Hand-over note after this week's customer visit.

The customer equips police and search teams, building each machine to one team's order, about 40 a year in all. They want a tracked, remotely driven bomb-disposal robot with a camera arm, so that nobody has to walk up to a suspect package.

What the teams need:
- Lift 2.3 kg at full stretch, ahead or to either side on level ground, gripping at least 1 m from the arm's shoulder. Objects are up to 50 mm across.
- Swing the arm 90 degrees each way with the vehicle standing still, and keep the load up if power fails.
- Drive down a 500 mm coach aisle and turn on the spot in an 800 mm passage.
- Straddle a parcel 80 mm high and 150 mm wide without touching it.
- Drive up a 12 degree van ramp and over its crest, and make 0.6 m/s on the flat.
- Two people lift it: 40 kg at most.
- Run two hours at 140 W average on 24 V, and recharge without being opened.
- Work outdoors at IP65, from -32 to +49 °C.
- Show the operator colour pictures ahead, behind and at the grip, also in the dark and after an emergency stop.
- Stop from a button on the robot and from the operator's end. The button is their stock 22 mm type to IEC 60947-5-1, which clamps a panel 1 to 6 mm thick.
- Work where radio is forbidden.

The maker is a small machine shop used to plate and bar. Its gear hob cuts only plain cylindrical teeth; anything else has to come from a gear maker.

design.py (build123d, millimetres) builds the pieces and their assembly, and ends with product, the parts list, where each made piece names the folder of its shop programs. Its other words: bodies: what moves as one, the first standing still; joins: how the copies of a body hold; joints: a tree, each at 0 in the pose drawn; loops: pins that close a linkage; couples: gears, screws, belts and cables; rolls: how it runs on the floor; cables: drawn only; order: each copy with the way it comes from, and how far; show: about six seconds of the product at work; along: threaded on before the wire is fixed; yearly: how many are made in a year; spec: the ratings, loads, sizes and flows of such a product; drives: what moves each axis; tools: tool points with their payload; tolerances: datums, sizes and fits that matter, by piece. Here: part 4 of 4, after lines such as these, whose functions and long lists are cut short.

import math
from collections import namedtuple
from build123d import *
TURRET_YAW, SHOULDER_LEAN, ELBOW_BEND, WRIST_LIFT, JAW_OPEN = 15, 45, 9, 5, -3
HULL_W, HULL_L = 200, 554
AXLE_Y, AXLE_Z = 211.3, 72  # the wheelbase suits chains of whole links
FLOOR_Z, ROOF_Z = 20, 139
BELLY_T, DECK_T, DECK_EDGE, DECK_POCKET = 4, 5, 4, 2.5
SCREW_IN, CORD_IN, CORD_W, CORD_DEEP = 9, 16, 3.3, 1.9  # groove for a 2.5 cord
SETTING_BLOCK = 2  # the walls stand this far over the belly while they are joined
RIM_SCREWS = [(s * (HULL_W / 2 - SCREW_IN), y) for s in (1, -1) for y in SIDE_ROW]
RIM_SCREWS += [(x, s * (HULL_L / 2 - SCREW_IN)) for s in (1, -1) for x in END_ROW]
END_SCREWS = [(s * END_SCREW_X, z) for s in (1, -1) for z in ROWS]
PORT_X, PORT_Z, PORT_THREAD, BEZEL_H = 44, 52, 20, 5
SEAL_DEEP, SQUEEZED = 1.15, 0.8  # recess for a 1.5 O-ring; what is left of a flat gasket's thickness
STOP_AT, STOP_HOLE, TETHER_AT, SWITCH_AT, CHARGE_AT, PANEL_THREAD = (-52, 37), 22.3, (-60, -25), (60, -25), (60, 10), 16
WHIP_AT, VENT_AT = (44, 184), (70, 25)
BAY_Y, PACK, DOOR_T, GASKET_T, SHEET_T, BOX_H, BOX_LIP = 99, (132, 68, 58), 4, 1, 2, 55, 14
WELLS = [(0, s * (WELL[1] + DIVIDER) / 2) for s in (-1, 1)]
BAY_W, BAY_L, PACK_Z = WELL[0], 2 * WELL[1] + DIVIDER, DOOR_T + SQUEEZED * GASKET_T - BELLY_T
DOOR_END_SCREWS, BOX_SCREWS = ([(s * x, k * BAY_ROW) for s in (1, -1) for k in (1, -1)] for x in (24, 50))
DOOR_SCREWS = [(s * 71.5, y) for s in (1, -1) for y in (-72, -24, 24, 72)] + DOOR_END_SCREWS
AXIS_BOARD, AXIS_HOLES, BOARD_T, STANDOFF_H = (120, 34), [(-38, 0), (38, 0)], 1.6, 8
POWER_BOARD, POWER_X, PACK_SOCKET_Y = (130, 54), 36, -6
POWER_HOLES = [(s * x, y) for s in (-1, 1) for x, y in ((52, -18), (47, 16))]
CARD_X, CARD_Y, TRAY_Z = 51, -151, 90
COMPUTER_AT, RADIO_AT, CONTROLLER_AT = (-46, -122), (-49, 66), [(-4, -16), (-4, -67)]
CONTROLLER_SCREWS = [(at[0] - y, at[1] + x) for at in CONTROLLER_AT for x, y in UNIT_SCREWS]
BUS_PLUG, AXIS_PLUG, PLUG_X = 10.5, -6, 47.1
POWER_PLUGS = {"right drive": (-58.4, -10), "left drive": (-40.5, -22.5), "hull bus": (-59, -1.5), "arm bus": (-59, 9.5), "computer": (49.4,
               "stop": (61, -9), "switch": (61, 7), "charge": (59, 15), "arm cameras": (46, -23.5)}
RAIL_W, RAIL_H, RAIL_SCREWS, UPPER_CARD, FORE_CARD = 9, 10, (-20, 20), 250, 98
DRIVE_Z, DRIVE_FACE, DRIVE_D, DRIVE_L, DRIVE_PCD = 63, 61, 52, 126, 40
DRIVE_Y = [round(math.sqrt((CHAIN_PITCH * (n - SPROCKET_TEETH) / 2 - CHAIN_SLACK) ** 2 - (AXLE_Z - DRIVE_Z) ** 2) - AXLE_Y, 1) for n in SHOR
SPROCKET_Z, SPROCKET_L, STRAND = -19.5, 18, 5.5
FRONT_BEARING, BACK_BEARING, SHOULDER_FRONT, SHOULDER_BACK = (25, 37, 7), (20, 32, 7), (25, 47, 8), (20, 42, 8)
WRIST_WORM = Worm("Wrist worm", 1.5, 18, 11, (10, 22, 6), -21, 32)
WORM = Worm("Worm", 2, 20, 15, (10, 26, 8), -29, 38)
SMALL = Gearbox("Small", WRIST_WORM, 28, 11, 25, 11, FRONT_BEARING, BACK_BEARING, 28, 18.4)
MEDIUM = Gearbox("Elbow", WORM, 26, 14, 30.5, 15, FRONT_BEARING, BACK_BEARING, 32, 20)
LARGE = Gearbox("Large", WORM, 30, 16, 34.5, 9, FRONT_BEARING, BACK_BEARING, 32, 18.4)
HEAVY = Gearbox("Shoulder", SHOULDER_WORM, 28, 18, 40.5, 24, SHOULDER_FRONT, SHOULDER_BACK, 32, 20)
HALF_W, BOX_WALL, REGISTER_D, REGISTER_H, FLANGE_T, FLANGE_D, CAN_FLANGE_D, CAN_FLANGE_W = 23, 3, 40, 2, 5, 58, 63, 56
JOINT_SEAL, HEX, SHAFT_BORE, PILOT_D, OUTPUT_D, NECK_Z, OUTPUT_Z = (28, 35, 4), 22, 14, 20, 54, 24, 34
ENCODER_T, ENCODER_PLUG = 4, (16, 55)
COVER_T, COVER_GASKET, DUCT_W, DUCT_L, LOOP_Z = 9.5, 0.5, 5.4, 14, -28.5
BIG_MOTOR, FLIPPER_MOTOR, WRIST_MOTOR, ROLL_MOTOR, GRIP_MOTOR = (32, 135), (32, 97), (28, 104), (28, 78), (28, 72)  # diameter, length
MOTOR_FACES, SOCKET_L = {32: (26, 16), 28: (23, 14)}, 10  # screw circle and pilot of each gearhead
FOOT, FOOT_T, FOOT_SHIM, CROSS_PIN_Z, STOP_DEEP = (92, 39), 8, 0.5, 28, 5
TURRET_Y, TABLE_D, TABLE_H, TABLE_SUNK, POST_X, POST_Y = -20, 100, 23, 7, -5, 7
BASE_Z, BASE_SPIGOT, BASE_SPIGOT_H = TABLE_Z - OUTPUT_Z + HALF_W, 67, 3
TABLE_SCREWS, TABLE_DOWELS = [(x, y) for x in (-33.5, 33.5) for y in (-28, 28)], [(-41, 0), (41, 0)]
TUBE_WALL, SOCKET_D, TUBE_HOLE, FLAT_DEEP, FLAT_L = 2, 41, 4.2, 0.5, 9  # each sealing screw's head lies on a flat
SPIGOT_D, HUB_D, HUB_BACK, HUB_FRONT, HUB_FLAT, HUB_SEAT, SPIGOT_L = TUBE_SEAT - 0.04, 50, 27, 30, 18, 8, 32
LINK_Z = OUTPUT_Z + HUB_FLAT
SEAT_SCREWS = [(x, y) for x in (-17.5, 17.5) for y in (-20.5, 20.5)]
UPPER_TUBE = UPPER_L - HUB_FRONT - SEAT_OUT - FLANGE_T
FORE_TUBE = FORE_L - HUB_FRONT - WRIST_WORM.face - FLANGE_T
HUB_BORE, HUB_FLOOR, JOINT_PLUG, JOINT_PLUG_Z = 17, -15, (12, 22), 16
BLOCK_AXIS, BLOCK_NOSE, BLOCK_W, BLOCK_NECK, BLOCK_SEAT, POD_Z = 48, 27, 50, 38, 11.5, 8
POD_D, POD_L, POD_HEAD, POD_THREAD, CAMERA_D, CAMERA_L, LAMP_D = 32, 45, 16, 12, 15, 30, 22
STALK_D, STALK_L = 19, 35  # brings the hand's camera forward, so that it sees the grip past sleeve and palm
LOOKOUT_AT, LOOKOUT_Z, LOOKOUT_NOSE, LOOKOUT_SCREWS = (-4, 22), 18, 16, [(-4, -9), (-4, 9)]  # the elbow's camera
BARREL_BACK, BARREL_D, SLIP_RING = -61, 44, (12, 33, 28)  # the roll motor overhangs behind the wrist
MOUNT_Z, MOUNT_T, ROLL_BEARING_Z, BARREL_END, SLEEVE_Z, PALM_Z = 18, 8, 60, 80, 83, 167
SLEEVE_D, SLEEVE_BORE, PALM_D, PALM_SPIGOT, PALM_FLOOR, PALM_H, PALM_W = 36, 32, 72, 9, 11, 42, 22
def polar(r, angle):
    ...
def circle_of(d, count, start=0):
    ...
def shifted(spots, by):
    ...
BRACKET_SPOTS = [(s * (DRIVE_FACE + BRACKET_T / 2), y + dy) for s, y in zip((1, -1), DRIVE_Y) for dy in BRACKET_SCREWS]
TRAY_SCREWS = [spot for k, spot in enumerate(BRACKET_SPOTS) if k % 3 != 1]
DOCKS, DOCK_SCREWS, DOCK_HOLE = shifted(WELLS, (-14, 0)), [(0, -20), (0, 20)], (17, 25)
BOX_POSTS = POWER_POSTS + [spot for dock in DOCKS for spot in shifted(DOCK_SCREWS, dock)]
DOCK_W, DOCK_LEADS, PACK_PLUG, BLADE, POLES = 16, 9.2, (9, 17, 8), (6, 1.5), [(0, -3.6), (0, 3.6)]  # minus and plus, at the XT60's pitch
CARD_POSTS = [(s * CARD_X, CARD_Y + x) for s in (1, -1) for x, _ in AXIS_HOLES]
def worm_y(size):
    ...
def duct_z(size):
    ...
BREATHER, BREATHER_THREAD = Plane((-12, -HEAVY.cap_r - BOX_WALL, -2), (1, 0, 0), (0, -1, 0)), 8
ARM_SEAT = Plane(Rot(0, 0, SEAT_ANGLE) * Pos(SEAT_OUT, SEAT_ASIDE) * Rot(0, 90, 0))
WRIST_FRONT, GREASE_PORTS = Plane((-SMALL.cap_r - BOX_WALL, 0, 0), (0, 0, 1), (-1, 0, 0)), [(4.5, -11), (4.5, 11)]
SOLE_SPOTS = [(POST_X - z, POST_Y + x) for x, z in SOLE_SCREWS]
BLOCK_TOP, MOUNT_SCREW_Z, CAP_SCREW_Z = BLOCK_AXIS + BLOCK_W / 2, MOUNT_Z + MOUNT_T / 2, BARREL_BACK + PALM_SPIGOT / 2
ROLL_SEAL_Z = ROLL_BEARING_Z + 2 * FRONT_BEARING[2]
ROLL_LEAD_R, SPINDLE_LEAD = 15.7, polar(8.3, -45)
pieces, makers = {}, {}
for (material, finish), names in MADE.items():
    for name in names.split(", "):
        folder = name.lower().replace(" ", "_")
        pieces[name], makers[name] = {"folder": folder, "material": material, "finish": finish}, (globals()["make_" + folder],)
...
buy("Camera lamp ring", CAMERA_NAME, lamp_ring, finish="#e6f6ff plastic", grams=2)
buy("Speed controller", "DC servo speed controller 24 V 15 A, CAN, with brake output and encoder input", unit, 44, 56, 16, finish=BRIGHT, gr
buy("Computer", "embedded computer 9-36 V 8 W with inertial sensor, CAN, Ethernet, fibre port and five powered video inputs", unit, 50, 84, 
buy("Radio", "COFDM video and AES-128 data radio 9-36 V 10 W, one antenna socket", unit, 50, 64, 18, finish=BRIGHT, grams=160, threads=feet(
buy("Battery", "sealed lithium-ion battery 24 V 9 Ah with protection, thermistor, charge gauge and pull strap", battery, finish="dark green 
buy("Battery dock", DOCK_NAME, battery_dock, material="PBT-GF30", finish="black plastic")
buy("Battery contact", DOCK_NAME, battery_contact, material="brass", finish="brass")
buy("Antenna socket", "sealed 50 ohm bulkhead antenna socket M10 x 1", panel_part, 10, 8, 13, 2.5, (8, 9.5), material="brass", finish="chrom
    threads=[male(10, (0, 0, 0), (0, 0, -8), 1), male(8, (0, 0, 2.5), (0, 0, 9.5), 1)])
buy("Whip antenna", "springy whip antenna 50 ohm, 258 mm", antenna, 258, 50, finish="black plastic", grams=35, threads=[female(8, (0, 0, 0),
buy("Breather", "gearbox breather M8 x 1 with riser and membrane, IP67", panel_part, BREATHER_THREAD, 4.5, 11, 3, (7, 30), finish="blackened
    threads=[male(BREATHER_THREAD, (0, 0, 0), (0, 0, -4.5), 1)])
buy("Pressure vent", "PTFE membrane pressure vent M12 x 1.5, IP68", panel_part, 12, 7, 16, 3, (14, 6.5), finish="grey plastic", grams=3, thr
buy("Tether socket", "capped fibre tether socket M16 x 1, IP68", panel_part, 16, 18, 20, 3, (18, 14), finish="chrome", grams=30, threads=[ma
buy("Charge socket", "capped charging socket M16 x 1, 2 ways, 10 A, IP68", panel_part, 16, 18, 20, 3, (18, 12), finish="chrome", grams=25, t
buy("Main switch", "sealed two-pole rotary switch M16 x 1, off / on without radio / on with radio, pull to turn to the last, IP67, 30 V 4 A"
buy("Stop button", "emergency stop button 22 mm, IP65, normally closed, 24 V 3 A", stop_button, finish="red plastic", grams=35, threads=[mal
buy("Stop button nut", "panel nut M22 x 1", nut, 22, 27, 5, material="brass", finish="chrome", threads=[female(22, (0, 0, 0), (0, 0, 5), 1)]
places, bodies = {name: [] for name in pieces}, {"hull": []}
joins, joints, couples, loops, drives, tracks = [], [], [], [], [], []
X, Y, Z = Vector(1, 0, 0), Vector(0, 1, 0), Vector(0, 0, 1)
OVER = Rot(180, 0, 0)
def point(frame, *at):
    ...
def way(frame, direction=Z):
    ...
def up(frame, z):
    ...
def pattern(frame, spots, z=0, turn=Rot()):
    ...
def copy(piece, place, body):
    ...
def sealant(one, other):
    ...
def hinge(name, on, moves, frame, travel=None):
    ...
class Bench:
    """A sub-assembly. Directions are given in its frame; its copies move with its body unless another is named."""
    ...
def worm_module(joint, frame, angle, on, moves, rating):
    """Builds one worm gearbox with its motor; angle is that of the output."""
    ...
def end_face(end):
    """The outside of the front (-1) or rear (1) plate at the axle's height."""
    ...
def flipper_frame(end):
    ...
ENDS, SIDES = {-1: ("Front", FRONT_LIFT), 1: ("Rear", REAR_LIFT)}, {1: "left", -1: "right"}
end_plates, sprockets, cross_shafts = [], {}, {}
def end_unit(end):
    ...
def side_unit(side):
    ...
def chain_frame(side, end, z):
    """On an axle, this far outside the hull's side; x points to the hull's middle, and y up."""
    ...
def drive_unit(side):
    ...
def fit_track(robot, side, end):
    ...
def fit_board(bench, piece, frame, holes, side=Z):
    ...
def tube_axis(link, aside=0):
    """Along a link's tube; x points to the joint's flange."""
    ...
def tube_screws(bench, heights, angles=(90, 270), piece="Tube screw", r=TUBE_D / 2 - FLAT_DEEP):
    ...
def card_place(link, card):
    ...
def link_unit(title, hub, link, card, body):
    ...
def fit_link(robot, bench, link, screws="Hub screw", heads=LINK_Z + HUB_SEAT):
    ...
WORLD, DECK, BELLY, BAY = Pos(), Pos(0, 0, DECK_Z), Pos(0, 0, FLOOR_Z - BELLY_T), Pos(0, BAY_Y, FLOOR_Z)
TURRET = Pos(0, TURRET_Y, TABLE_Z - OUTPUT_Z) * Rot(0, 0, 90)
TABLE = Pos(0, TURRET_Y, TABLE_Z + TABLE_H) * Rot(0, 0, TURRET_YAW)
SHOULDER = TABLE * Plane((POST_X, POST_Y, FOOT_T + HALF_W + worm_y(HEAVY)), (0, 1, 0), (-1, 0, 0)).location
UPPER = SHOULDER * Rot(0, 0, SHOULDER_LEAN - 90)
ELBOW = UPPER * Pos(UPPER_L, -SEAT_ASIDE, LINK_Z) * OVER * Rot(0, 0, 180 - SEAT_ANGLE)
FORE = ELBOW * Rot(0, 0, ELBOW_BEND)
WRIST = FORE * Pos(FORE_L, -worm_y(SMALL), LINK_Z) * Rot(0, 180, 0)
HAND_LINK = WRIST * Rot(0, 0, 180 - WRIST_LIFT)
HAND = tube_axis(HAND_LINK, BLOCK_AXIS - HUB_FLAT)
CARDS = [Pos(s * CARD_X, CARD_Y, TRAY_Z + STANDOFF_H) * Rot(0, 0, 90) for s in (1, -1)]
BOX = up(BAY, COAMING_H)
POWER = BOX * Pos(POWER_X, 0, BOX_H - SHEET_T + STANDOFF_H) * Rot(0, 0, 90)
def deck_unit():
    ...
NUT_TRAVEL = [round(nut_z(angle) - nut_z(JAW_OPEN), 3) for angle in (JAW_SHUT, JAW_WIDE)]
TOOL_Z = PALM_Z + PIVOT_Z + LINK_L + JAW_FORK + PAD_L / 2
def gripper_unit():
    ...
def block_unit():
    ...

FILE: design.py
def hand_unit(block):
    bench, mount = Bench("hand", HAND, "hand"), Bench("roll motor", HAND, "hand")
    barrel = bench.put("Hand barrel", HAND)
    sealant(barrel, block)
    bench.put("Joint seal", up(HAND, BARREL_END - 1 - JOINT_SEAL[2]), Z, press=barrel)
    rings = [bench.bearing("Front bearing", up(HAND, ROLL_BEARING_Z + k * FRONT_BEARING[2]), "gripper", barrel, -Z, 150) for k in (1, 0)]
    spindle = bench.put("Roll spindle", HAND, Z, body="gripper")
    joins.extend([inner, spindle, "press"] for inner in rings)
    bench.put("Roll circlip", up(HAND, ROLL_BEARING_Z - 1.25), -Z, 140, body="gripper", snap=spindle)
    cup, back = mount.put("Roll motor mount", up(HAND, MOUNT_Z)), up(HAND, MOUNT_Z) * OVER
    motor = mount.pair(("Roll motor", back, "hand"), ("Roll motor shaft", back, "gripper"), -Z)
    mount.put("Motor screw", pattern(HAND, circle_of(MOTOR_FACES[ROLL_MOTOR[0]][0], 4, 45), MOUNT_Z + MOUNT_T), Z)
    stator, rotor = mount.pair(("Slip ring stator", up(HAND, MOUNT_Z + MOUNT_T), "hand"), ("Slip ring rotor", up(HAND, MOUNT_Z + MOUNT_T + 1), "gripper"), Z)
    joins.extend([[stator, cup, "glue"], [rotor, spindle, "glue"]])  # a weak retaining compound, which lets go when the mount is drawn out
    bench.take(mount, -Z, 140)
    sealant(bench.put("Barrel cap", up(HAND, BARREL_BACK), -Z), barrel)
    bench.body = "gripper"
    sleeve = bench.put("Gripper sleeve", up(HAND, SLEEVE_Z), Z)
    hinge("wrist roll", "hand", "gripper", up(HAND, ROLL_SEAL_Z))
    gripper = gripper_unit()
    bench.take(gripper, Z, 100)
    sealant(sleeve, spindle)
    sealant(sleeve, gripper.palm)
    tube_screws(bench, [SLEEVE_Z + PALM_SPIGOT / 2, PALM_Z + PALM_SPIGOT / 2], (0, 180), r=SLEEVE_D / 2 - FLAT_DEEP)
    drives.append({"joint": "wrist roll", "by": motor, "rated": 4, "peak": 5, "speed": 60})
    return bench


def fit_hand(robot):
    holder, fitting = block_unit(), Bench("hand screws", HAND, "hand")
    fit_link(robot, holder, HAND_LINK, "Hand screw", OUTPUT_Z + BLOCK_SEAT)
    fitting.take(hand_unit(holder.block), Z, 100)
    tube_screws(fitting, [MOUNT_SCREW_Z], piece="Drum screw", r=BLOCK_W / 2)
    tube_screws(fitting, [CAP_SCREW_Z], r=BARREL_D / 2 - FLAT_DEEP)
    robot.steps += fitting.steps


robot = Bench("robot", WORLD, "hull")
robot.put("Belly plate", Pos(0, 0, FLOOR_Z))
robot.put("Seal cord", Pos(0, 0, FLOOR_Z - CORD_DEEP), Z)
robot.put("Speed controller", pattern(WORLD, CONTROLLER_AT, FLOOR_Z, Rot(0, 0, 90)), Z)
for side in SIDES:
    robot.take(drive_unit(side), Z, 90)
robot.put("Plate screw", pattern(BELLY, BRACKET_SPOTS + CONTROLLER_SCREWS, 0, OVER), -Z)
tray, bay = Bench("card tray", WORLD, "hull"), Bench("battery box", WORLD, "hull")
sheet = tray.put("Card tray", Pos(0, 0, TRAY_Z))
tray.put("Standoff", pattern(WORLD, CARD_POSTS, TRAY_Z), -Z, press=sheet)
robot.take(tray, Z)
robot.put("Board screw", pattern(WORLD, TRAY_SCREWS, TRAY_Z + SHEET_T), Z)
for card in CARDS:
    fit_board(robot, "Axis board", card, AXIS_HOLES)
sheet = bay.put("Battery box", BOX)
bay.put("Standoff", pattern(BOX, BOX_POSTS, BOX_H - SHEET_T), -Z, press=sheet)
bay.put("Battery pad", pattern(BOX, [(-59, 0), (56, 0)], BOX_H - SHEET_T - 3), -Z, glue=sheet)
for dock in pattern(BOX, DOCKS, BOX_H):
    bay.step([copy("Battery dock", dock, "hull")] + [copy("Battery contact", pole, "hull") for pole in pattern(dock, POLES)], Z)
    bay.put("Board screw", pattern(dock, DOCK_SCREWS, STANDOFF_H), Z)
robot.take(bay, Z, 90)
robot.put("Rail screw", pattern(BOX, BOX_SCREWS, SHEET_T), Z, 90)
fit_board(robot, "Power board", POWER, POWER_HOLES)
# The walls are joined on setting blocks that hold them over the belly's seal cord; the closed frame is then let straight down onto it.
lowered = {name: [0, 0, -SETTING_BLOCK] for names in bodies.values() for name in names}
for end in ENDS:
    robot.take(end_unit(end), path=[[0, 0, SETTING_BLOCK], [0, 230 * end, 0]])
for side in SIDES:
    robot.take(side_unit(side), side * X, 150, aside=lowered)
for end in ENDS:
    robot.put("End screw", pattern(end_face(end), END_SCREWS), end * Y)
robot.put("Plate screw", pattern(BELLY, RIM_SCREWS, 0, OVER), -Z)
for name, (side, end) in CHAINS.items():
    loop = copy(name, chain_frame(side, end, SPROCKET_Z - end * STRAND), "hull")
    couples.append({"follows": f"{name.lower()} jockey", "drive": f"{SIDES[side]} drive", "between": [sprockets[name], sprockets[side]], "belt": loop, "crossed": True})
    robot.step([loop], in_place="opened")
    couples.insert(0, {"follows": f"{ENDS[end][0].lower()} {SIDES[side]} wheel", "drive": f"{SIDES[side]} drive", "between": [sprockets[side, end], sprockets[side]], "belt": loop})
robot.put("Seal cord", Pos(0, 0, ROOF_Z + CORD_DEEP) * OVER, Z)
top = deck_unit()
robot.take(top, Z, 100)
robot.put("Plate screw", pattern(DECK, RIM_SCREWS), Z)
for end in ENDS:
    for side in SIDES:
        fit_track(robot, side, end)

post = worm_module("shoulder", SHOULDER, SHOULDER_LEAN - 90, "turret", "upper arm", (70, 90, 15))
post.put("Breather", SHOULDER * BREATHER.location, -Y, 15)
foot = post.put("Shoulder foot", TABLE, Y)
sealant(foot, post.case)
sealant(foot, top.table)
post.put("Mount screw", pattern(TABLE, SOLE_SPOTS, 0, OVER), Y)
robot.take(post, Z)
for x, y in TABLE_SCREWS:  # brought in from the side, under the joint's flange; the key passes beside it
    robot.step([copy("Foot screw", TABLE * Pos(x, y, FOOT_T), "turret")], path=[way(TABLE, 20 * Z), way(TABLE, x * X), way(TABLE, 120 * Z)])
upper = link_unit("Upper arm", "Link hub", UPPER, UPPER_CARD, "upper arm")
elbow, socket = worm_module("elbow", ELBOW, ELBOW_BEND, "upper arm", "forearm", (32, 42, 20)), ELBOW * ARM_SEAT.location
spigot = elbow.put("Elbow socket", socket, ARM_SEAT.z_dir)
sealant(spigot, elbow.case)
sealant(spigot, upper.tube)
elbow.put("Socket screw", pattern(socket, SEAT_SCREWS, FLANGE_T), ARM_SEAT.z_dir)
upper.take(elbow, Z)
tube_screws(upper, [HUB_FRONT + UPPER_TUBE - SPIGOT_L / 2])
fit_link(robot, upper, UPPER)
fore = link_unit("Forearm", "Bright link hub", FORE, FORE_CARD, "forearm")
wrist = worm_module("wrist", WRIST, 180 - WRIST_LIFT, "forearm", "hand", (12, 18, 30))
wrist.put("Grease plug", pattern(WRIST * WRIST_FRONT.location, GREASE_PORTS), -X, 15)
fore.take(wrist, Z, 130)
sealant(wrist.flange, fore.tube)
tube_screws(fore, [HUB_FRONT + FORE_TUBE - SPIGOT_L / 2])
fit_link(robot, fore, FORE)
fit_hand(robot)

robot.put("Whip antenna", DECK * Pos(*WHIP_AT, 2.5), Z, 15)
robot.put("Battery", pattern(BAY, WELLS, PACK_Z), -Z, 80)
robot.put("Door gasket", up(BAY, PACK_Z - GASKET_T), -Z)
door = up(BAY, DOOR_T - BELLY_T)
robot.put("Battery door", door * OVER, -Z)
robot.put("Plate screw", pattern(door, DOOR_SCREWS, -DOOR_T, OVER), -Z)


# ---------------------------------------------------------------- harness
# Rails     VBAT   24 V, 23 A: two 9 Ah batteries, charged and changed as a pair; each has a dock, two 3.5 leads, an XT60 and a 25 A fuse
#           CHARGE 29.4 V, 5 A from the socket in the rear plate, through a 7 A fuse and two 15 A diodes to VBAT; the packs stay in the robot
#           +24V   24 V, 21 A: VBAT through the 35 A contactors K1 and K2 in series; K2 closes once K3 and a resistor have charged the drives
#           DRIVE  24 V, a 15 A fuse for each speed controller, which takes 6.3 A (13 A peak) through an XT30; its CAN pair has a plug beside it
#           HULL   24 V, 7 A fuse behind K2: the hull bus (power, CAN) to the two axis boards on the card tray; flippers and arm take turns
#           ARM    24 V, 7 A fuse behind K2: the arm bus (power, CAN) through turret, shoulder and elbow
#           LOGIC  24 V, 3 A fuse and main switch ahead of K1: computer, radio, cameras, stop loop;  +3V3, 0.6 A: made on each axis board for its encoders
#                  the main switch's first position feeds all of LOGIC but the radio, its second the radio too
# Stop      the button and the computer's watchdog contact lie in series with the coils of K1, K2 and K3 (stop lead): opening either
#           takes the supply from every motor, and the spring brakes close; the computer reads both sides of K2, and so finds a welded contact
# Tracks    left and right drive motor, brake and encoder: their speed controllers, by a drive lead each
# Axes      each axis plug carries an H-bridge (4 A; its current is read, and held to each motor's peak), a brake output,
#           and inputs for the motor's and the joint's encoder; the latter is looped to the motor's socket by an encoder lead
#           right tray board: front flippers, turret;  left tray board: rear flippers, shoulder (through the turret's shaft)
#           upper arm board: elbow, wrist;  forearm board: roll, grip (through the slip ring)
# Cameras   three in the hull: leads to the computer's powered inputs;  elbow and hand: each has a 0.2 A fuse, a return and a video line of its own
#           on the power board, in one twin lead as far as the shoulder's joint plug, and a camera lead from there
# Link      computer to radio by Ethernet, radio to the antenna socket by a coaxial lead, tether socket to the computer by a fibre lead
# Fitting   leads are threaded with bare crimped contacts (Nano-Fit, 0.13 to 0.52 mm2), which then click into their plugs;
#           the XT plugs are soldered on; sleeves line the shafts and slots
#           each tube's board is plugged before it slides in; the arm parts at a joint plug in each hub, drawn out through the flange's bore
#           the other plugs and the service loops aren't drawn, and the leads take their shortest way
DRIVE_LEAD = 6  # 2 x 1.5 and 6 x 0.14 mm2, 13 A
AXIS_LEAD = 4.8  # 2 x 0.5 and 8 x 0.14 mm2, 4 A
PACK_LEAD = 3.5  # 4 mm2, 23 A
BUS_LEAD = 4  # 4 x 0.38 mm2, two for each pole, and a twisted pair of 0.14 mm2, 7 A
CHARGE_LEAD = 3.2  # 4 x 0.38 mm2, two for each pole, 5 A
WRIST_LEAD = 3.9  # 2 x 0.25 and 8 x 0.14 mm2, 2 A
HAND_LEAD = 3  # 6 x 0.14 mm2, 0.6 A
CAMERA_LEAD, TWIN_LEAD, ENCODER_LEAD = 2, 3, 1.8  # 2 x 0.05 mm2 and a micro-coaxial line; twice that; 4 x 0.05 mm2
cables = []
PORT_PLUG_Y = HULL_L / 2 + BEZEL_H - CAMERA_L - 4


def via(body, frame, *points):
    return [(body, (frame * Pos(*p)).position) for p in points]


def inboard(*points):
    return via("hull", WORLD, *points)


def lead(d, *runs):
    """A cable along straight runs, with each corner bent to a little over three diameters."""
    stations = [s for run in runs for s in run]
    mark = lambda body, at, heading: [body, [round(v, 2) for v in at], [round(v, 3) for v in heading.normalized()]]
    through = [mark(*stations[0], stations[1][1] - stations[0][1])]
    for (_, before), (body, corner), (_, after) in zip(stations, stations[1:], stations[2:]):
        a, b = (corner - before).normalized(), (after - corner).normalized()
        back = 3.1 * d * math.tan(math.radians(a.get_angle(b)) / 2)
        through += [mark(body, corner - a * back, a), mark(body, corner + b * back, b)] if back > 0.5 else [mark(body, corner, a + b)]
    cables.append({"d": d, "finish": "black rubber", "through": through + [mark(*stations[-1], stations[-1][1] - stations[-2][1])]})


def bus_plug(body, board, end, run=20):
    return via(body, board, (end * AXIS_BOARD[0] / 2, BUS_PLUG, 3), (end * (AXIS_BOARD[0] / 2 + run), BUS_PLUG, 3))


def axis_plug(body, board, end, run=16):
    return via(body, board, (end * AXIS_BOARD[0] / 2, AXIS_PLUG, 3), (end * (AXIS_BOARD[0] / 2 + run), AXIS_PLUG, 3))


def power_plug(name, height):
    return via("hull", POWER, (*POWER_PLUGS[name], BOARD_T), (*POWER_PLUGS[name], height - POWER.position.Z))


def to_motor(body, frame, size, motor, aside):
    """From the duct through the flange's slot, and along the motor to its socket."""
    y, z = worm_y(size) + aside, duct_z(size) + 0.1
    return via(body, frame, (size.worm.face, y, z), (size.worm.face + FLANGE_T + motor[1] - SOCKET_L, y, z))


def to_link(body, frame, moves, link, aside, out=0):
    """Over the encoder, down the hollow shaft and into the next link."""
    return via(body, frame, (aside, -1.5, LOOP_Z)) + via(moves, link, (0, aside, LINK_Z + out))


def from_encoder(body, frame, size, aside):
    (x, y), a = polar(*ENCODER_PLUG), worm_y(size) + aside
    return via(body, frame, (x, y + 2.5, -25.5), (x, a + 1, -25.5), (size.worm.face - 15, a, duct_z(size) + 0.1))


FLIPPER_SOCKET_Y = AXLE_Y - WORM.face - FLANGE_T - FLIPPER_MOTOR[1] + SOCKET_L / 2


def joint_plug(body, link, end, aside):
    z = JOINT_PLUG_Z + JOINT_PLUG[1]
    return via(body, tube_axis(link), *([(0, aside, z), (0, aside, z + 5)] if end > 0 else [(0, aside, JOINT_PLUG_Z)]))


for body, frame, size, motor in [("hull", flipper_frame(-1), LARGE, FLIPPER_MOTOR), ("hull", flipper_frame(1), LARGE, FLIPPER_MOTOR),
                                 ("turret", SHOULDER, HEAVY, BIG_MOTOR), ("upper arm", ELBOW, MEDIUM, BIG_MOTOR)]:
    lead(ENCODER_LEAD, from_encoder(body, frame, size, -3), to_motor(body, frame, size, motor, -3))
TURRET_SOCKET = (-worm_y(LARGE) + duct_z(LARGE), TURRET_Y + WORM.face + FLANGE_T + BIG_MOTOR[1] - SOCKET_L)
lead(ENCODER_LEAD, via("hull", TURRET, (7, 10.6, -25.5), (3.5, 5.8, -25.5), (3.5, 5.8, -41)),
     inboard((-66, 5, 55), (-66, 15, 92), (-66, 30, 92), (TURRET_SOCKET[0], 60, 92), (*TURRET_SOCKET, 92)))
for x, y in [spot for dock in DOCKS for spot in shifted(POLES, dock)]:  # under the rear flippers' motor, up beside it, and over into the plug from above
    arch = [(14, 95.5), (21.8, 104), (21.8, 132), (POWER_X - PACK_SOCKET_Y + 2.5, 132)]
    lead(PACK_LEAD, via("hull", up(BOX, BOX_H + DOCK_LEADS), (x + DOCK_W / 2, y), (4, y)), inboard(*[(across, BAY_Y + y, z) for across, z in arch]),
         via("hull", POWER, (y, PACK_SOCKET_Y, BOARD_T)))
lead(DRIVE_LEAD, power_plug("right drive", 129), inboard((58, -6, 129), (58, -6, 28), (28, -6, 28)))
lead(DRIVE_LEAD, power_plug("left drive", 129), inboard((64, -48, 129), (64, -48, 28), (28, -57, 28)))
lead(DRIVE_LEAD, inboard((28, -24, 28), (69.5, -24, 55), (69.5, DRIVE_Y[1] + 11, 55)))
lead(DRIVE_LEAD, inboard((-36, -72, 28), (-55, -72, 26), (-55, -112, 26), (-69.5, DRIVE_Y[0], 26), (-69.5, DRIVE_Y[0], DRIVE_Z - 15)))
lead(CHARGE_LEAD, power_plug("charge", 122), inboard((57, 199, 122), (57, 199, 24), (-54, 203, 24), (-54, 242, 24), (-60, 242, 82)), via("hull", end_face(1), (*CHARGE_AT, -18)))
lead(BUS_LEAD, power_plug("hull bus", 120), inboard((43, 22, 120), (51.5, 0, 114), (50, -30, 108)), bus_plug("hull", CARDS[0], 1)[::-1])
lead(BUS_LEAD, bus_plug("hull", CARDS[0], -1), inboard((43, -236, 29), (-63, -236, 29)), bus_plug("hull", CARDS[1], -1)[::-1])
lead(AXIS_LEAD, axis_plug("hull", CARDS[1], -1), inboard((-36, -227, 130), (-36, -195, 130), (-36, -165, 116), (-18.6, -125, 113)),
     to_motor("hull", flipper_frame(-1), LARGE, FLIPPER_MOTOR, 1)[1:])
lead(AXIS_LEAD, axis_plug("hull", CARDS[0], 1), inboard((57, -45, 106), (66, -15, 117), (66, FLIPPER_SOCKET_Y, 117), (21, FLIPPER_SOCKET_Y, 115)))
lead(AXIS_LEAD, axis_plug("hull", CARDS[1], 1, 6), inboard((-67, -45, 98), (-67, 30, 98), (TURRET_SOCKET[0], 60, 98), (*TURRET_SOCKET, 98)))
lead(3, power_plug("stop", 109), inboard((-STOP_AT[0], 200, AXLE_Z + STOP_AT[1]), (-STOP_AT[0], HULL_L / 2 - 38, AXLE_Z + STOP_AT[1])))
lead(3, power_plug("switch", 112), inboard((44, 176, 112), (42, 197, 112), (42, 197, 28), (-46, 197, 28)), via("hull", end_face(1), (*SWITCH_AT, -48), (*SWITCH_AT, -24)))
lead(3, via("hull", end_face(1), (*TETHER_AT, -18), (*TETHER_AT, -82)), inboard((64, 195, 129), (71, 140, 129), (71, -120, 129), (40, -120, 132), (-18, -120, 132)))
lead(4, power_plug("computer", 136), inboard((60, 140, 136), (55, -100, 136), (-18, -100, 132)))
lead(3, power_plug("radio", 135), inboard((8, 155, 135), (0, 78, 132), (-21, 78, 132)))
lead(4, inboard((-54, -76, 130), (-54, 30, 130)))
lead(2.5, inboard((PORT_X, -PORT_PLUG_Y, 124), (PORT_X, -210, 124), (PORT_X, -180, 132), (PORT_X, -140, 132), (-18, -140, 132)))
lead(2.5, inboard((-PORT_X, -PORT_PLUG_Y, 124), (-PORT_X, -215, 124), (-PORT_X, -190, 130), (-PORT_X, -168, 130)))
lead(2.5, inboard((-PORT_X, PORT_PLUG_Y, 124), (-PORT_X, 215, 124), (-66, 160, 116), (-66, 20, 116), (-64, -40, 130), (-62, -76, 130)))
lead(2, inboard((-40, 102, 131), (-40, 150, 131), (WHIP_AT[0], 150, 131), (*WHIP_AT, 128), (*WHIP_AT, 136)))

UPPER_BOARD, FORE_BOARD = up(card_place(UPPER, UPPER_CARD), RAIL_H), up(card_place(FORE, FORE_CARD), RAIL_H)
SOCKET, A_HEAVY, A_MEDIUM, A_SMALL = ELBOW * ARM_SEAT.location, worm_y(HEAVY), worm_y(MEDIUM), worm_y(SMALL)
DUCT_Z, WRIST_PLUG = duct_z(HEAVY) + 0.1, WRIST_WORM.face + FLANGE_T + WRIST_MOTOR[1] + 8


def up_turret(x, aside, z):
    return inboard((x, TURRET_Y + aside, z)) + via("turret", TABLE, (x, aside, -18), (POST_X - DUCT_Z, aside, 2))


def up_elbow(aside, out=0):
    return via("upper arm", SOCKET, (13.8 + out, aside, 44), (15 + out, aside, 0), (16.7 + out, aside, -16))


def turned_back(body, board, height):
    """From a board's inner plug, round and back over the board."""
    run = height / 2
    return axis_plug(body, board, -1, run) + via(body, board, (-AXIS_BOARD[0] / 2 - run, -4, height), (AXIS_BOARD[0] / 2 - 20, -4, height))


def up_shoulder(x, aside, z, across):
    return (up_turret(x, aside, z) + via("turret", SHOULDER, (aside - POST_Y, A_HEAVY + 11, DUCT_Z), (aside - 5.4, A_HEAVY - 7, LOOP_Z))
            + to_link("turret", SHOULDER, "upper arm", UPPER, across) + joint_plug("upper arm", UPPER, -1, across))


def across_elbow(aside, depth, x, across, out=0):
    return (up_elbow(aside, out) + via("upper arm", SOCKET, (16.7 + out, aside, -depth)) + via("upper arm", ELBOW, (x, 28, LOOP_Z))
            + to_link("upper arm", ELBOW, "forearm", FORE, across) + joint_plug("forearm", FORE, -1, across))


lead(AXIS_LEAD, axis_plug("hull", CARDS[0], -1, 20), inboard((40, -228, 24), (40, -74, 24), (40, -40, 43)), up_turret(0.5, 3, 43),
     via("turret", SHOULDER, (3 - POST_Y, A_HEAVY + 1, DUCT_Z)), to_motor("turret", SHOULDER, HEAVY, BIG_MOTOR, 1))
lead(BUS_LEAD, power_plug("arm bus", 116), inboard((45, 22, 113), (45, -8, 113), (45, -8, 49.5)), up_shoulder(2.5, -1.3, 49.5, 2))
lead(TWIN_LEAD, power_plug("arm cameras", 114), inboard((53, 70, 112), (52, 20, 106), (51, -14, 104), (51, -14, 53)), up_shoulder(-0.3, -4.3, 53, -2))
lead(BUS_LEAD, joint_plug("upper arm", UPPER, 1, -2), bus_plug("upper arm", UPPER_BOARD, -1)[::-1])
lead(AXIS_LEAD, axis_plug("upper arm", UPPER_BOARD, 1, 8), up_elbow(-4.5)[:2], via("upper arm", ELBOW, (-2.2, A_MEDIUM + 1, DUCT_Z)),
     to_motor("upper arm", ELBOW, MEDIUM, BIG_MOTOR, 1))
lead(BUS_LEAD, bus_plug("upper arm", UPPER_BOARD, 1, 6), across_elbow(4, 31, -0.3, -1))
lead(BUS_LEAD, joint_plug("forearm", FORE, 1, 1), bus_plug("forearm", FORE_BOARD, -1, 6)[::-1])
lead(WRIST_LEAD, turned_back("upper arm", UPPER_BOARD, 27), across_elbow(0, 29, 3.8, 3))
lead(WRIST_LEAD, joint_plug("forearm", FORE, 1, -3), via("forearm", tube_axis(FORE), (0, -17, 82), (0, -17, 175)), via("forearm", WRIST, (WRIST_PLUG + 8, A_SMALL, 0), (WRIST_PLUG, A_SMALL, 0)))
lead(ENCODER_LEAD, from_encoder("forearm", WRIST, SMALL, -4), via("forearm", WRIST, (WRIST_PLUG - 1.5, A_SMALL - 4, duct_z(SMALL) + 0.1), (WRIST_PLUG - 1.5, A_SMALL - 4, -8)))


def through_wrist(aside, across):
    y, z = A_SMALL + aside, duct_z(SMALL) + 0.1
    return (via("forearm", WRIST, (WRIST_PLUG, y, z), (16, y, z), (6, y, LOOP_Z), (across / 2 - 11, y, LOOP_Z))
            + to_link("forearm", WRIST, "hand", HAND_LINK, across, BLOCK_AXIS - HUB_FLAT - ROLL_LEAD_R))


lead(HAND_LEAD, axis_plug("forearm", FORE_BOARD, 1, 6), through_wrist(1.5, -1.7), via("hand", HAND, (ROLL_LEAD_R, -1.7, MOUNT_Z - ROLL_SOCKET)))
lead(HAND_LEAD, turned_back("forearm", FORE_BOARD, 22), through_wrist(-1.5, 1.7), via("hand", HAND, (ROLL_LEAD_R, 0, 13), (ROLL_LEAD_R, 0, MOUNT_Z + MOUNT_T)))
lead(HAND_LEAD, via("gripper", HAND, (*SPINDLE_LEAD, ROLL_BEARING_Z - 5), (*polar(7.8, -45), PALM_Z - GRIP_MOTOR[1] - 8)))
POD_BACK, LOOKOUT = POD_L - CAMERA_L - 4, -HALF_W - SQUEEZED * COVER_GASKET - COVER_T - LOOKOUT_Z
PAST_BOARD = [joint_plug("upper arm", UPPER, 1, aside) + via("upper arm", tube_axis(UPPER), (x, 14.5, 120), (x, 14.5, 345)) for aside, x in ((4, -9), (1.5, -11.5))]
lead(CAMERA_LEAD, PAST_BOARD[0], across_elbow(7.2, 33, -3.5, -4.2, -1.6))
lead(CAMERA_LEAD, joint_plug("forearm", FORE, 1, 4.2), via("forearm", tube_axis(FORE), (-11, 14.5, 66), (-11, 14.5, 192)), through_wrist(4, -4.3)[:-1],
     via("hand", HAND_LINK, (3, 0, OUTPUT_Z + POD_Z), (BLOCK_NOSE + STALK_L + POD_BACK, 0, OUTPUT_Z + POD_Z)))
lead(CAMERA_LEAD, PAST_BOARD[1], up_elbow(7.2), via("upper arm", SOCKET, (17.5, 7.2, -31)), via("upper arm", ELBOW, (-5, 33, -25), (*LOOKOUT_AT, -25),
     (*LOOKOUT_AT, LOOKOUT), (LOOKOUT_AT[0] + LOOKOUT_NOSE + POD_BACK, LOOKOUT_AT[1], LOOKOUT)))

if __name__ == "__main__":
    def copies(name):
        shape = makers[name][0](*makers[name][1:])
        return [place * shape for place in places[name]]

    assembly = Compound(children=[
        *copies("Side frame"),  # Side frame
        *copies("Front plate"),  # Front plate
        *copies("Rear plate"),  # Rear plate
        *copies("Belly plate"),  # Belly plate
        *copies("Battery door"),  # Battery door
        *copies("Drum"),  # Drum
        *copies("Shoulder housing"),  # Shoulder housing
        *copies("Elbow housing"),  # Elbow housing
        *copies("Shoulder cover"),  # Shoulder cover
        *copies("Elbow cover"),  # Elbow cover
        *copies("Motor can"),  # Motor can
        *copies("Shoulder foot"),  # Shoulder foot
        *copies("Elbow socket"),  # Elbow socket
        *copies("Upper arm tube"),  # Upper arm tube
        *copies("Forearm tube"),  # Forearm tube
        *copies("Link hub"),  # Link hub
        *copies("Deck"),  # Deck
        *copies("Turntable"),  # Turntable
        *copies("Camera bezel"),  # Camera bezel
        *copies("Motor bracket"),  # Motor bracket
        *copies("Axle carrier"),  # Axle carrier
        *copies("Short shaft spacer"),  # Short shaft spacer
        *copies("Long shaft spacer"),  # Long shaft spacer
        *copies("Long bore spacer"),  # Long bore spacer
        *copies("Flipper housing"),  # Flipper housing
        *copies("Turret housing"),  # Turret housing
        *copies("Wrist housing"),  # Wrist housing
        *copies("Small bearing cap"),  # Small bearing cap
        *copies("Elbow bearing cap"),  # Elbow bearing cap
        *copies("Large bearing cap"),  # Large bearing cap
        *copies("Shoulder bearing cap"),  # Shoulder bearing cap
        *copies("Wrist cover"),  # Wrist cover
        *copies("Open cover"),  # Open cover
        *copies("Motor plate"),  # Motor plate
        *copies("Can flange"),  # Can flange
        *copies("Wrist flange"),  # Wrist flange
        *copies("Gearbox foot"),  # Gearbox foot
        *copies("Turret base"),  # Turret base
        *copies("Board rail"),  # Board rail
        *copies("Camera pod"),  # Camera pod
        *copies("Hand camera pod"),  # Hand camera pod
        *copies("Camera block"),  # Camera block
        *copies("Camera bracket"),  # Camera bracket
        *copies("Hand barrel"),  # Hand barrel
        *copies("Barrel cap"),  # Barrel cap
        *copies("Roll motor mount"),  # Roll motor mount
        *copies("Gripper sleeve"),  # Gripper sleeve
        *copies("Flipper arm"),  # Flipper arm
        *copies("Palm"),  # Palm
        *copies("Driven link"),  # Driven link
        *copies("Guide link"),  # Guide link
        *copies("Roll spindle"),  # Roll spindle
        *copies("Jaw"),  # Jaw
        *copies("Joint shaft"),  # Joint shaft
        *copies("Drive shaft"),  # Drive shaft
        *copies("Battery box"),  # Battery box
        *copies("Card tray"),  # Card tray
        *copies("Flipper hub"),  # Flipper hub
        *copies("Clutch collar"),  # Clutch collar
        *copies("Idler axle"),  # Idler axle
        *copies("Wheel spacer"),  # Wheel spacer
        *copies("Front spacer"),  # Front spacer
        *copies("Foot shim"),  # Foot shim
        *copies("Wheel clamp ring"),  # Wheel clamp ring
        *copies("Cross shaft"),  # Cross shaft
        *copies("Hub sprocket"),  # Hub sprocket
        *copies("Motor sprocket"),  # Motor sprocket
        *copies("Wrist worm"),  # Wrist worm
        *copies("Worm"),  # Worm
        *copies("Shoulder worm"),  # Shoulder worm
        *copies("Small worm wheel"),  # Small worm wheel
        *copies("Elbow worm wheel"),  # Elbow worm wheel
        *copies("Large worm wheel"),  # Large worm wheel
        *copies("Shoulder worm wheel"),  # Shoulder worm wheel
        *copies("Clutch worm wheel"),  # Clutch worm wheel
        *copies("Grip nut"),  # Grip nut
        *copies("Chain tensioner"),  # Chain tensioner
        *copies("Short chain tensioner"),  # Short chain tensioner
        *copies("Tensioner packer"),  # Tensioner packer
        *copies("Jockey sprocket"),  # Jockey sprocket
        *copies("Jockey stud"),  # Jockey stud
        *copies("Turret dam"),  # Turret dam
        *copies("Turret shim"),  # Turret shim
        *copies("Track wheel"),  # Track wheel
        *copies("Tip idler"),  # Tip idler
        *copies("Track"),  # Track
        *copies("Jaw pad"),  # Jaw pad
        *copies("Small gasket"),  # Small gasket
        *copies("Elbow gasket"),  # Elbow gasket
        *copies("Large gasket"),  # Large gasket
        *copies("Shoulder gasket"),  # Shoulder gasket
        *copies("Door gasket"),  # Door gasket
        *copies("Battery pad"),  # Battery pad
        *copies("Axis board"),  # Axis board
        *copies("Power board"),  # Power board
        *copies("Bright link hub"),  # Bright link hub
        *copies("Plate screw"),  # Plate screw
        *copies("Drive motor screw"),  # Drive motor screw
        *copies("Mount screw"),  # Mount screw
        *copies("Cover screw"),  # Cover screw
        *copies("Motor screw"),  # Motor screw
        *copies("End screw"),  # End screw
        *copies("Foot screw"),  # Foot screw
        *copies("Carrier screw"),  # Carrier screw
        *copies("Drum screw"),  # Drum screw
        *copies("Tube screw"),  # Tube screw
        *copies("Board screw"),  # Board screw
        *copies("Encoder screw"),  # Encoder screw
        *copies("Flipper screw"),  # Flipper screw
        *copies("Draw screw"),  # Draw screw
        *copies("Flange screw"),  # Flange screw
        *copies("Socket screw"),  # Socket screw
        *copies("Turret screw"),  # Turret screw
        *copies("Hub screw"),  # Hub screw
        *copies("Hand screw"),  # Hand screw
        *copies("Rail screw"),  # Rail screw
        *copies("Tensioner screw"),  # Tensioner screw
        *copies("Table screw"),  # Table screw
        *copies("Jockey washer"),  # Jockey washer
        *copies("Jockey nut"),  # Jockey nut
        *copies("Jockey circlip"),  # Jockey circlip
        *copies("Jockey bearing inner ring"),  # Jockey bearing inner ring
        *copies("Jockey bearing outer ring"),  # Jockey bearing outer ring
        *copies("Front bearing inner ring"),  # Front bearing inner ring
        *copies("Front bearing outer ring"),  # Front bearing outer ring
        *copies("Back bearing inner ring"),  # Back bearing inner ring
        *copies("Back bearing outer ring"),  # Back bearing outer ring
        *copies("Shoulder front bearing inner ring"),  # Shoulder front bearing inner ring
        *copies("Shoulder front bearing outer ring"),  # Shoulder front bearing outer ring
        *copies("Shoulder back bearing inner ring"),  # Shoulder back bearing inner ring
        *copies("Shoulder back bearing outer ring"),  # Shoulder back bearing outer ring
        *copies("Wrist worm bearing inner ring"),  # Wrist worm bearing inner ring
        *copies("Wrist worm bearing outer ring"),  # Wrist worm bearing outer ring
        *copies("Worm bearing inner ring"),  # Worm bearing inner ring
        *copies("Worm bearing outer ring"),  # Worm bearing outer ring
        *copies("Shoulder worm bearing inner ring"),  # Shoulder worm bearing inner ring
        *copies("Shoulder worm bearing outer ring"),  # Shoulder worm bearing outer ring
        *copies("Axle bearing inner ring"),  # Axle bearing inner ring
        *copies("Axle bearing outer ring"),  # Axle bearing outer ring
        *copies("Idler bearing inner ring"),  # Idler bearing inner ring
        *copies("Idler bearing outer ring"),  # Idler bearing outer ring
        *copies("Turret bearing inner ring"),  # Turret bearing inner ring
        *copies("Turret bearing outer ring"),  # Turret bearing outer ring
        *copies("Joint seal"),  # Joint seal
        *copies("Axle seal"),  # Axle seal
        *copies("Cross shaft seal"),  # Cross shaft seal
        *copies("Turret seal"),  # Turret seal
        *copies("Grip seal"),  # Grip seal
        *copies("Port O-ring"),  # Port O-ring
        *copies("Can O-ring"),  # Can O-ring
        *copies("Carrier O-ring"),  # Carrier O-ring
        *copies("Joint circlip"),  # Joint circlip
        *copies("Roll circlip"),  # Roll circlip
        *copies("Axle circlip"),  # Axle circlip
        *copies("Idler circlip"),  # Idler circlip
        *copies("Stop pin"),  # Stop pin
        *copies("Turret stop pin"),  # Turret stop pin
        *copies("Palm pin"),  # Palm pin
        *copies("Jaw pin"),  # Jaw pin
        *copies("Block dowel"),  # Block dowel
        *copies("Cross pin"),  # Cross pin
        *copies("Table pin"),  # Table pin
        *copies("Axle key"),  # Axle key
        *copies("Motor key"),  # Motor key
        *copies("Flipper washer"),  # Flipper washer
        *copies("Sprocket washer"),  # Sprocket washer
        *copies("Idler washer"),  # Idler washer
        *copies("Idler nut"),  # Idler nut
        *copies("Wrist worm shim"),  # Wrist worm shim
        *copies("Worm shim"),  # Worm shim
        *copies("Shoulder worm shim"),  # Shoulder worm shim
        *copies("Grease plug"),  # Grease plug
        *copies("Standoff"),  # Standoff
        *copies("Slip clutch ring"),  # Slip clutch ring
        *copies("Needle cup"),  # Needle cup
        *copies("Shaft liner"),  # Shaft liner
        *copies("Lead bush"),  # Lead bush
        *copies("Pod bush"),  # Pod bush
        *copies("Cover bush"),  # Cover bush
        *copies("Block liner"),  # Block liner
        *copies("Slot bush"),  # Slot bush
        *copies("Wrist slot bush"),  # Wrist slot bush
        *copies("Joint plug"),  # Joint plug
        *copies("Track carcass"),  # Track carcass
        *copies("Seal cord"),  # Seal cord
        *copies("Left short chain"),  # Left short chain
        *copies("Left long chain"),  # Left long chain
        *copies("Right short chain"),  # Right short chain
        *copies("Right long chain"),  # Right long chain
        *copies("Drive motor"),  # Drive motor
        *copies("Drive motor shaft"),  # Drive motor shaft
        *copies("Flipper motor"),  # Flipper motor
        *copies("Flipper motor shaft"),  # Flipper motor shaft
        *copies("Turret motor"),  # Turret motor
        *copies("Turret motor shaft"),  # Turret motor shaft
        *copies("Shoulder motor"),  # Shoulder motor
        *copies("Shoulder motor shaft"),  # Shoulder motor shaft
        *copies("Elbow motor"),  # Elbow motor
        *copies("Elbow motor shaft"),  # Elbow motor shaft
        *copies("Wrist motor"),  # Wrist motor
        *copies("Wrist motor shaft"),  # Wrist motor shaft
        *copies("Roll motor"),  # Roll motor
        *copies("Roll motor shaft"),  # Roll motor shaft
        *copies("Grip motor"),  # Grip motor
        *copies("Grip motor shaft"),  # Grip motor shaft
        *copies("Encoder head"),  # Encoder head
        *copies("Encoder ring"),  # Encoder ring
        *copies("Shoulder encoder head"),  # Shoulder encoder head
        *copies("Shoulder encoder ring"),  # Shoulder encoder ring
        *copies("Slip ring stator"),  # Slip ring stator
        *copies("Slip ring rotor"),  # Slip ring rotor
        *copies("Camera"),  # Camera
        *copies("Camera lamp ring"),  # Camera lamp ring
        *copies("Speed controller"),  # Speed controller
        *copies("Computer"),  # Computer
        *copies("Radio"),  # Radio
        *copies("Battery"),  # Battery
        *copies("Battery dock"),  # Battery dock
        *copies("Battery contact"),  # Battery contact
        *copies("Antenna socket"),  # Antenna socket
        *copies("Whip antenna"),  # Whip antenna
        *copies("Breather"),  # Breather
        *copies("Pressure vent"),  # Pressure vent
        *copies("Tether socket"),  # Tether socket
        *copies("Charge socket"),  # Charge socket
        *copies("Main switch"),  # Main switch
        *copies("Stop button"),  # Stop button
        *copies("Stop button nut"),  # Stop button nut
    ])

product = {
    "name": "Tracked bomb-disposal robot with camera arm",
    "yearly": 40,
    "pieces": pieces,
    "bodies": bodies,
    "joins": joins,
    "joints": joints,
    "couples": couples,
    "loops": loops,
    "drives": drives,
    "tools": [{"on": "Palm-1", "at": point(HAND, 0, 0, TOOL_Z), "payload_kg": 2.3}],
    "rolls": {"along": [0, -1, 0], "wheels": tracks, "driven_by": "front left wheel"},
    "cables": cables,
    "tolerances": {"Turret housing": {"features": [{"at": [0, -BASE_SPIGOT / 2, HALF_W - 1.5], "size": "H8"}]},
                   "Turret base": {"features": [{"at": [BASE_SPIGOT / 2, 0, -BASE_SPIGOT_H / 2], "size": "h7"}]}},
    "order": robot.steps,
    "show": [
        {"move": {"left drive": 360, "right drive": -360, "front flippers": -40, "rear flippers": 30}, "seconds": 1.5},
        {"move": {"turret": -35, "shoulder": -85, "elbow": -35, "wrist": -20, "grip": NUT_TRAVEL[1], "wrist roll": 90}, "seconds": 2},
        {"move": {"grip": 0}, "seconds": 0.6},
        {"move": {"turret": 40, "shoulder": -50, "elbow": -85, "wrist": -40, "wrist roll": 0}, "seconds": 1.6},
        {"move": {"turret": 0, "shoulder": 0, "elbow": 0, "wrist": 0, "front flippers": 0, "rear flippers": 0}, "seconds": 1.5},
    ],
    "spec": {"grams": 35300, "volts": 24, "watts": 140, "run_hours": 2, "ip": 65, "celsius": [-32, 49], "use": "vehicle, outdoor"},
}
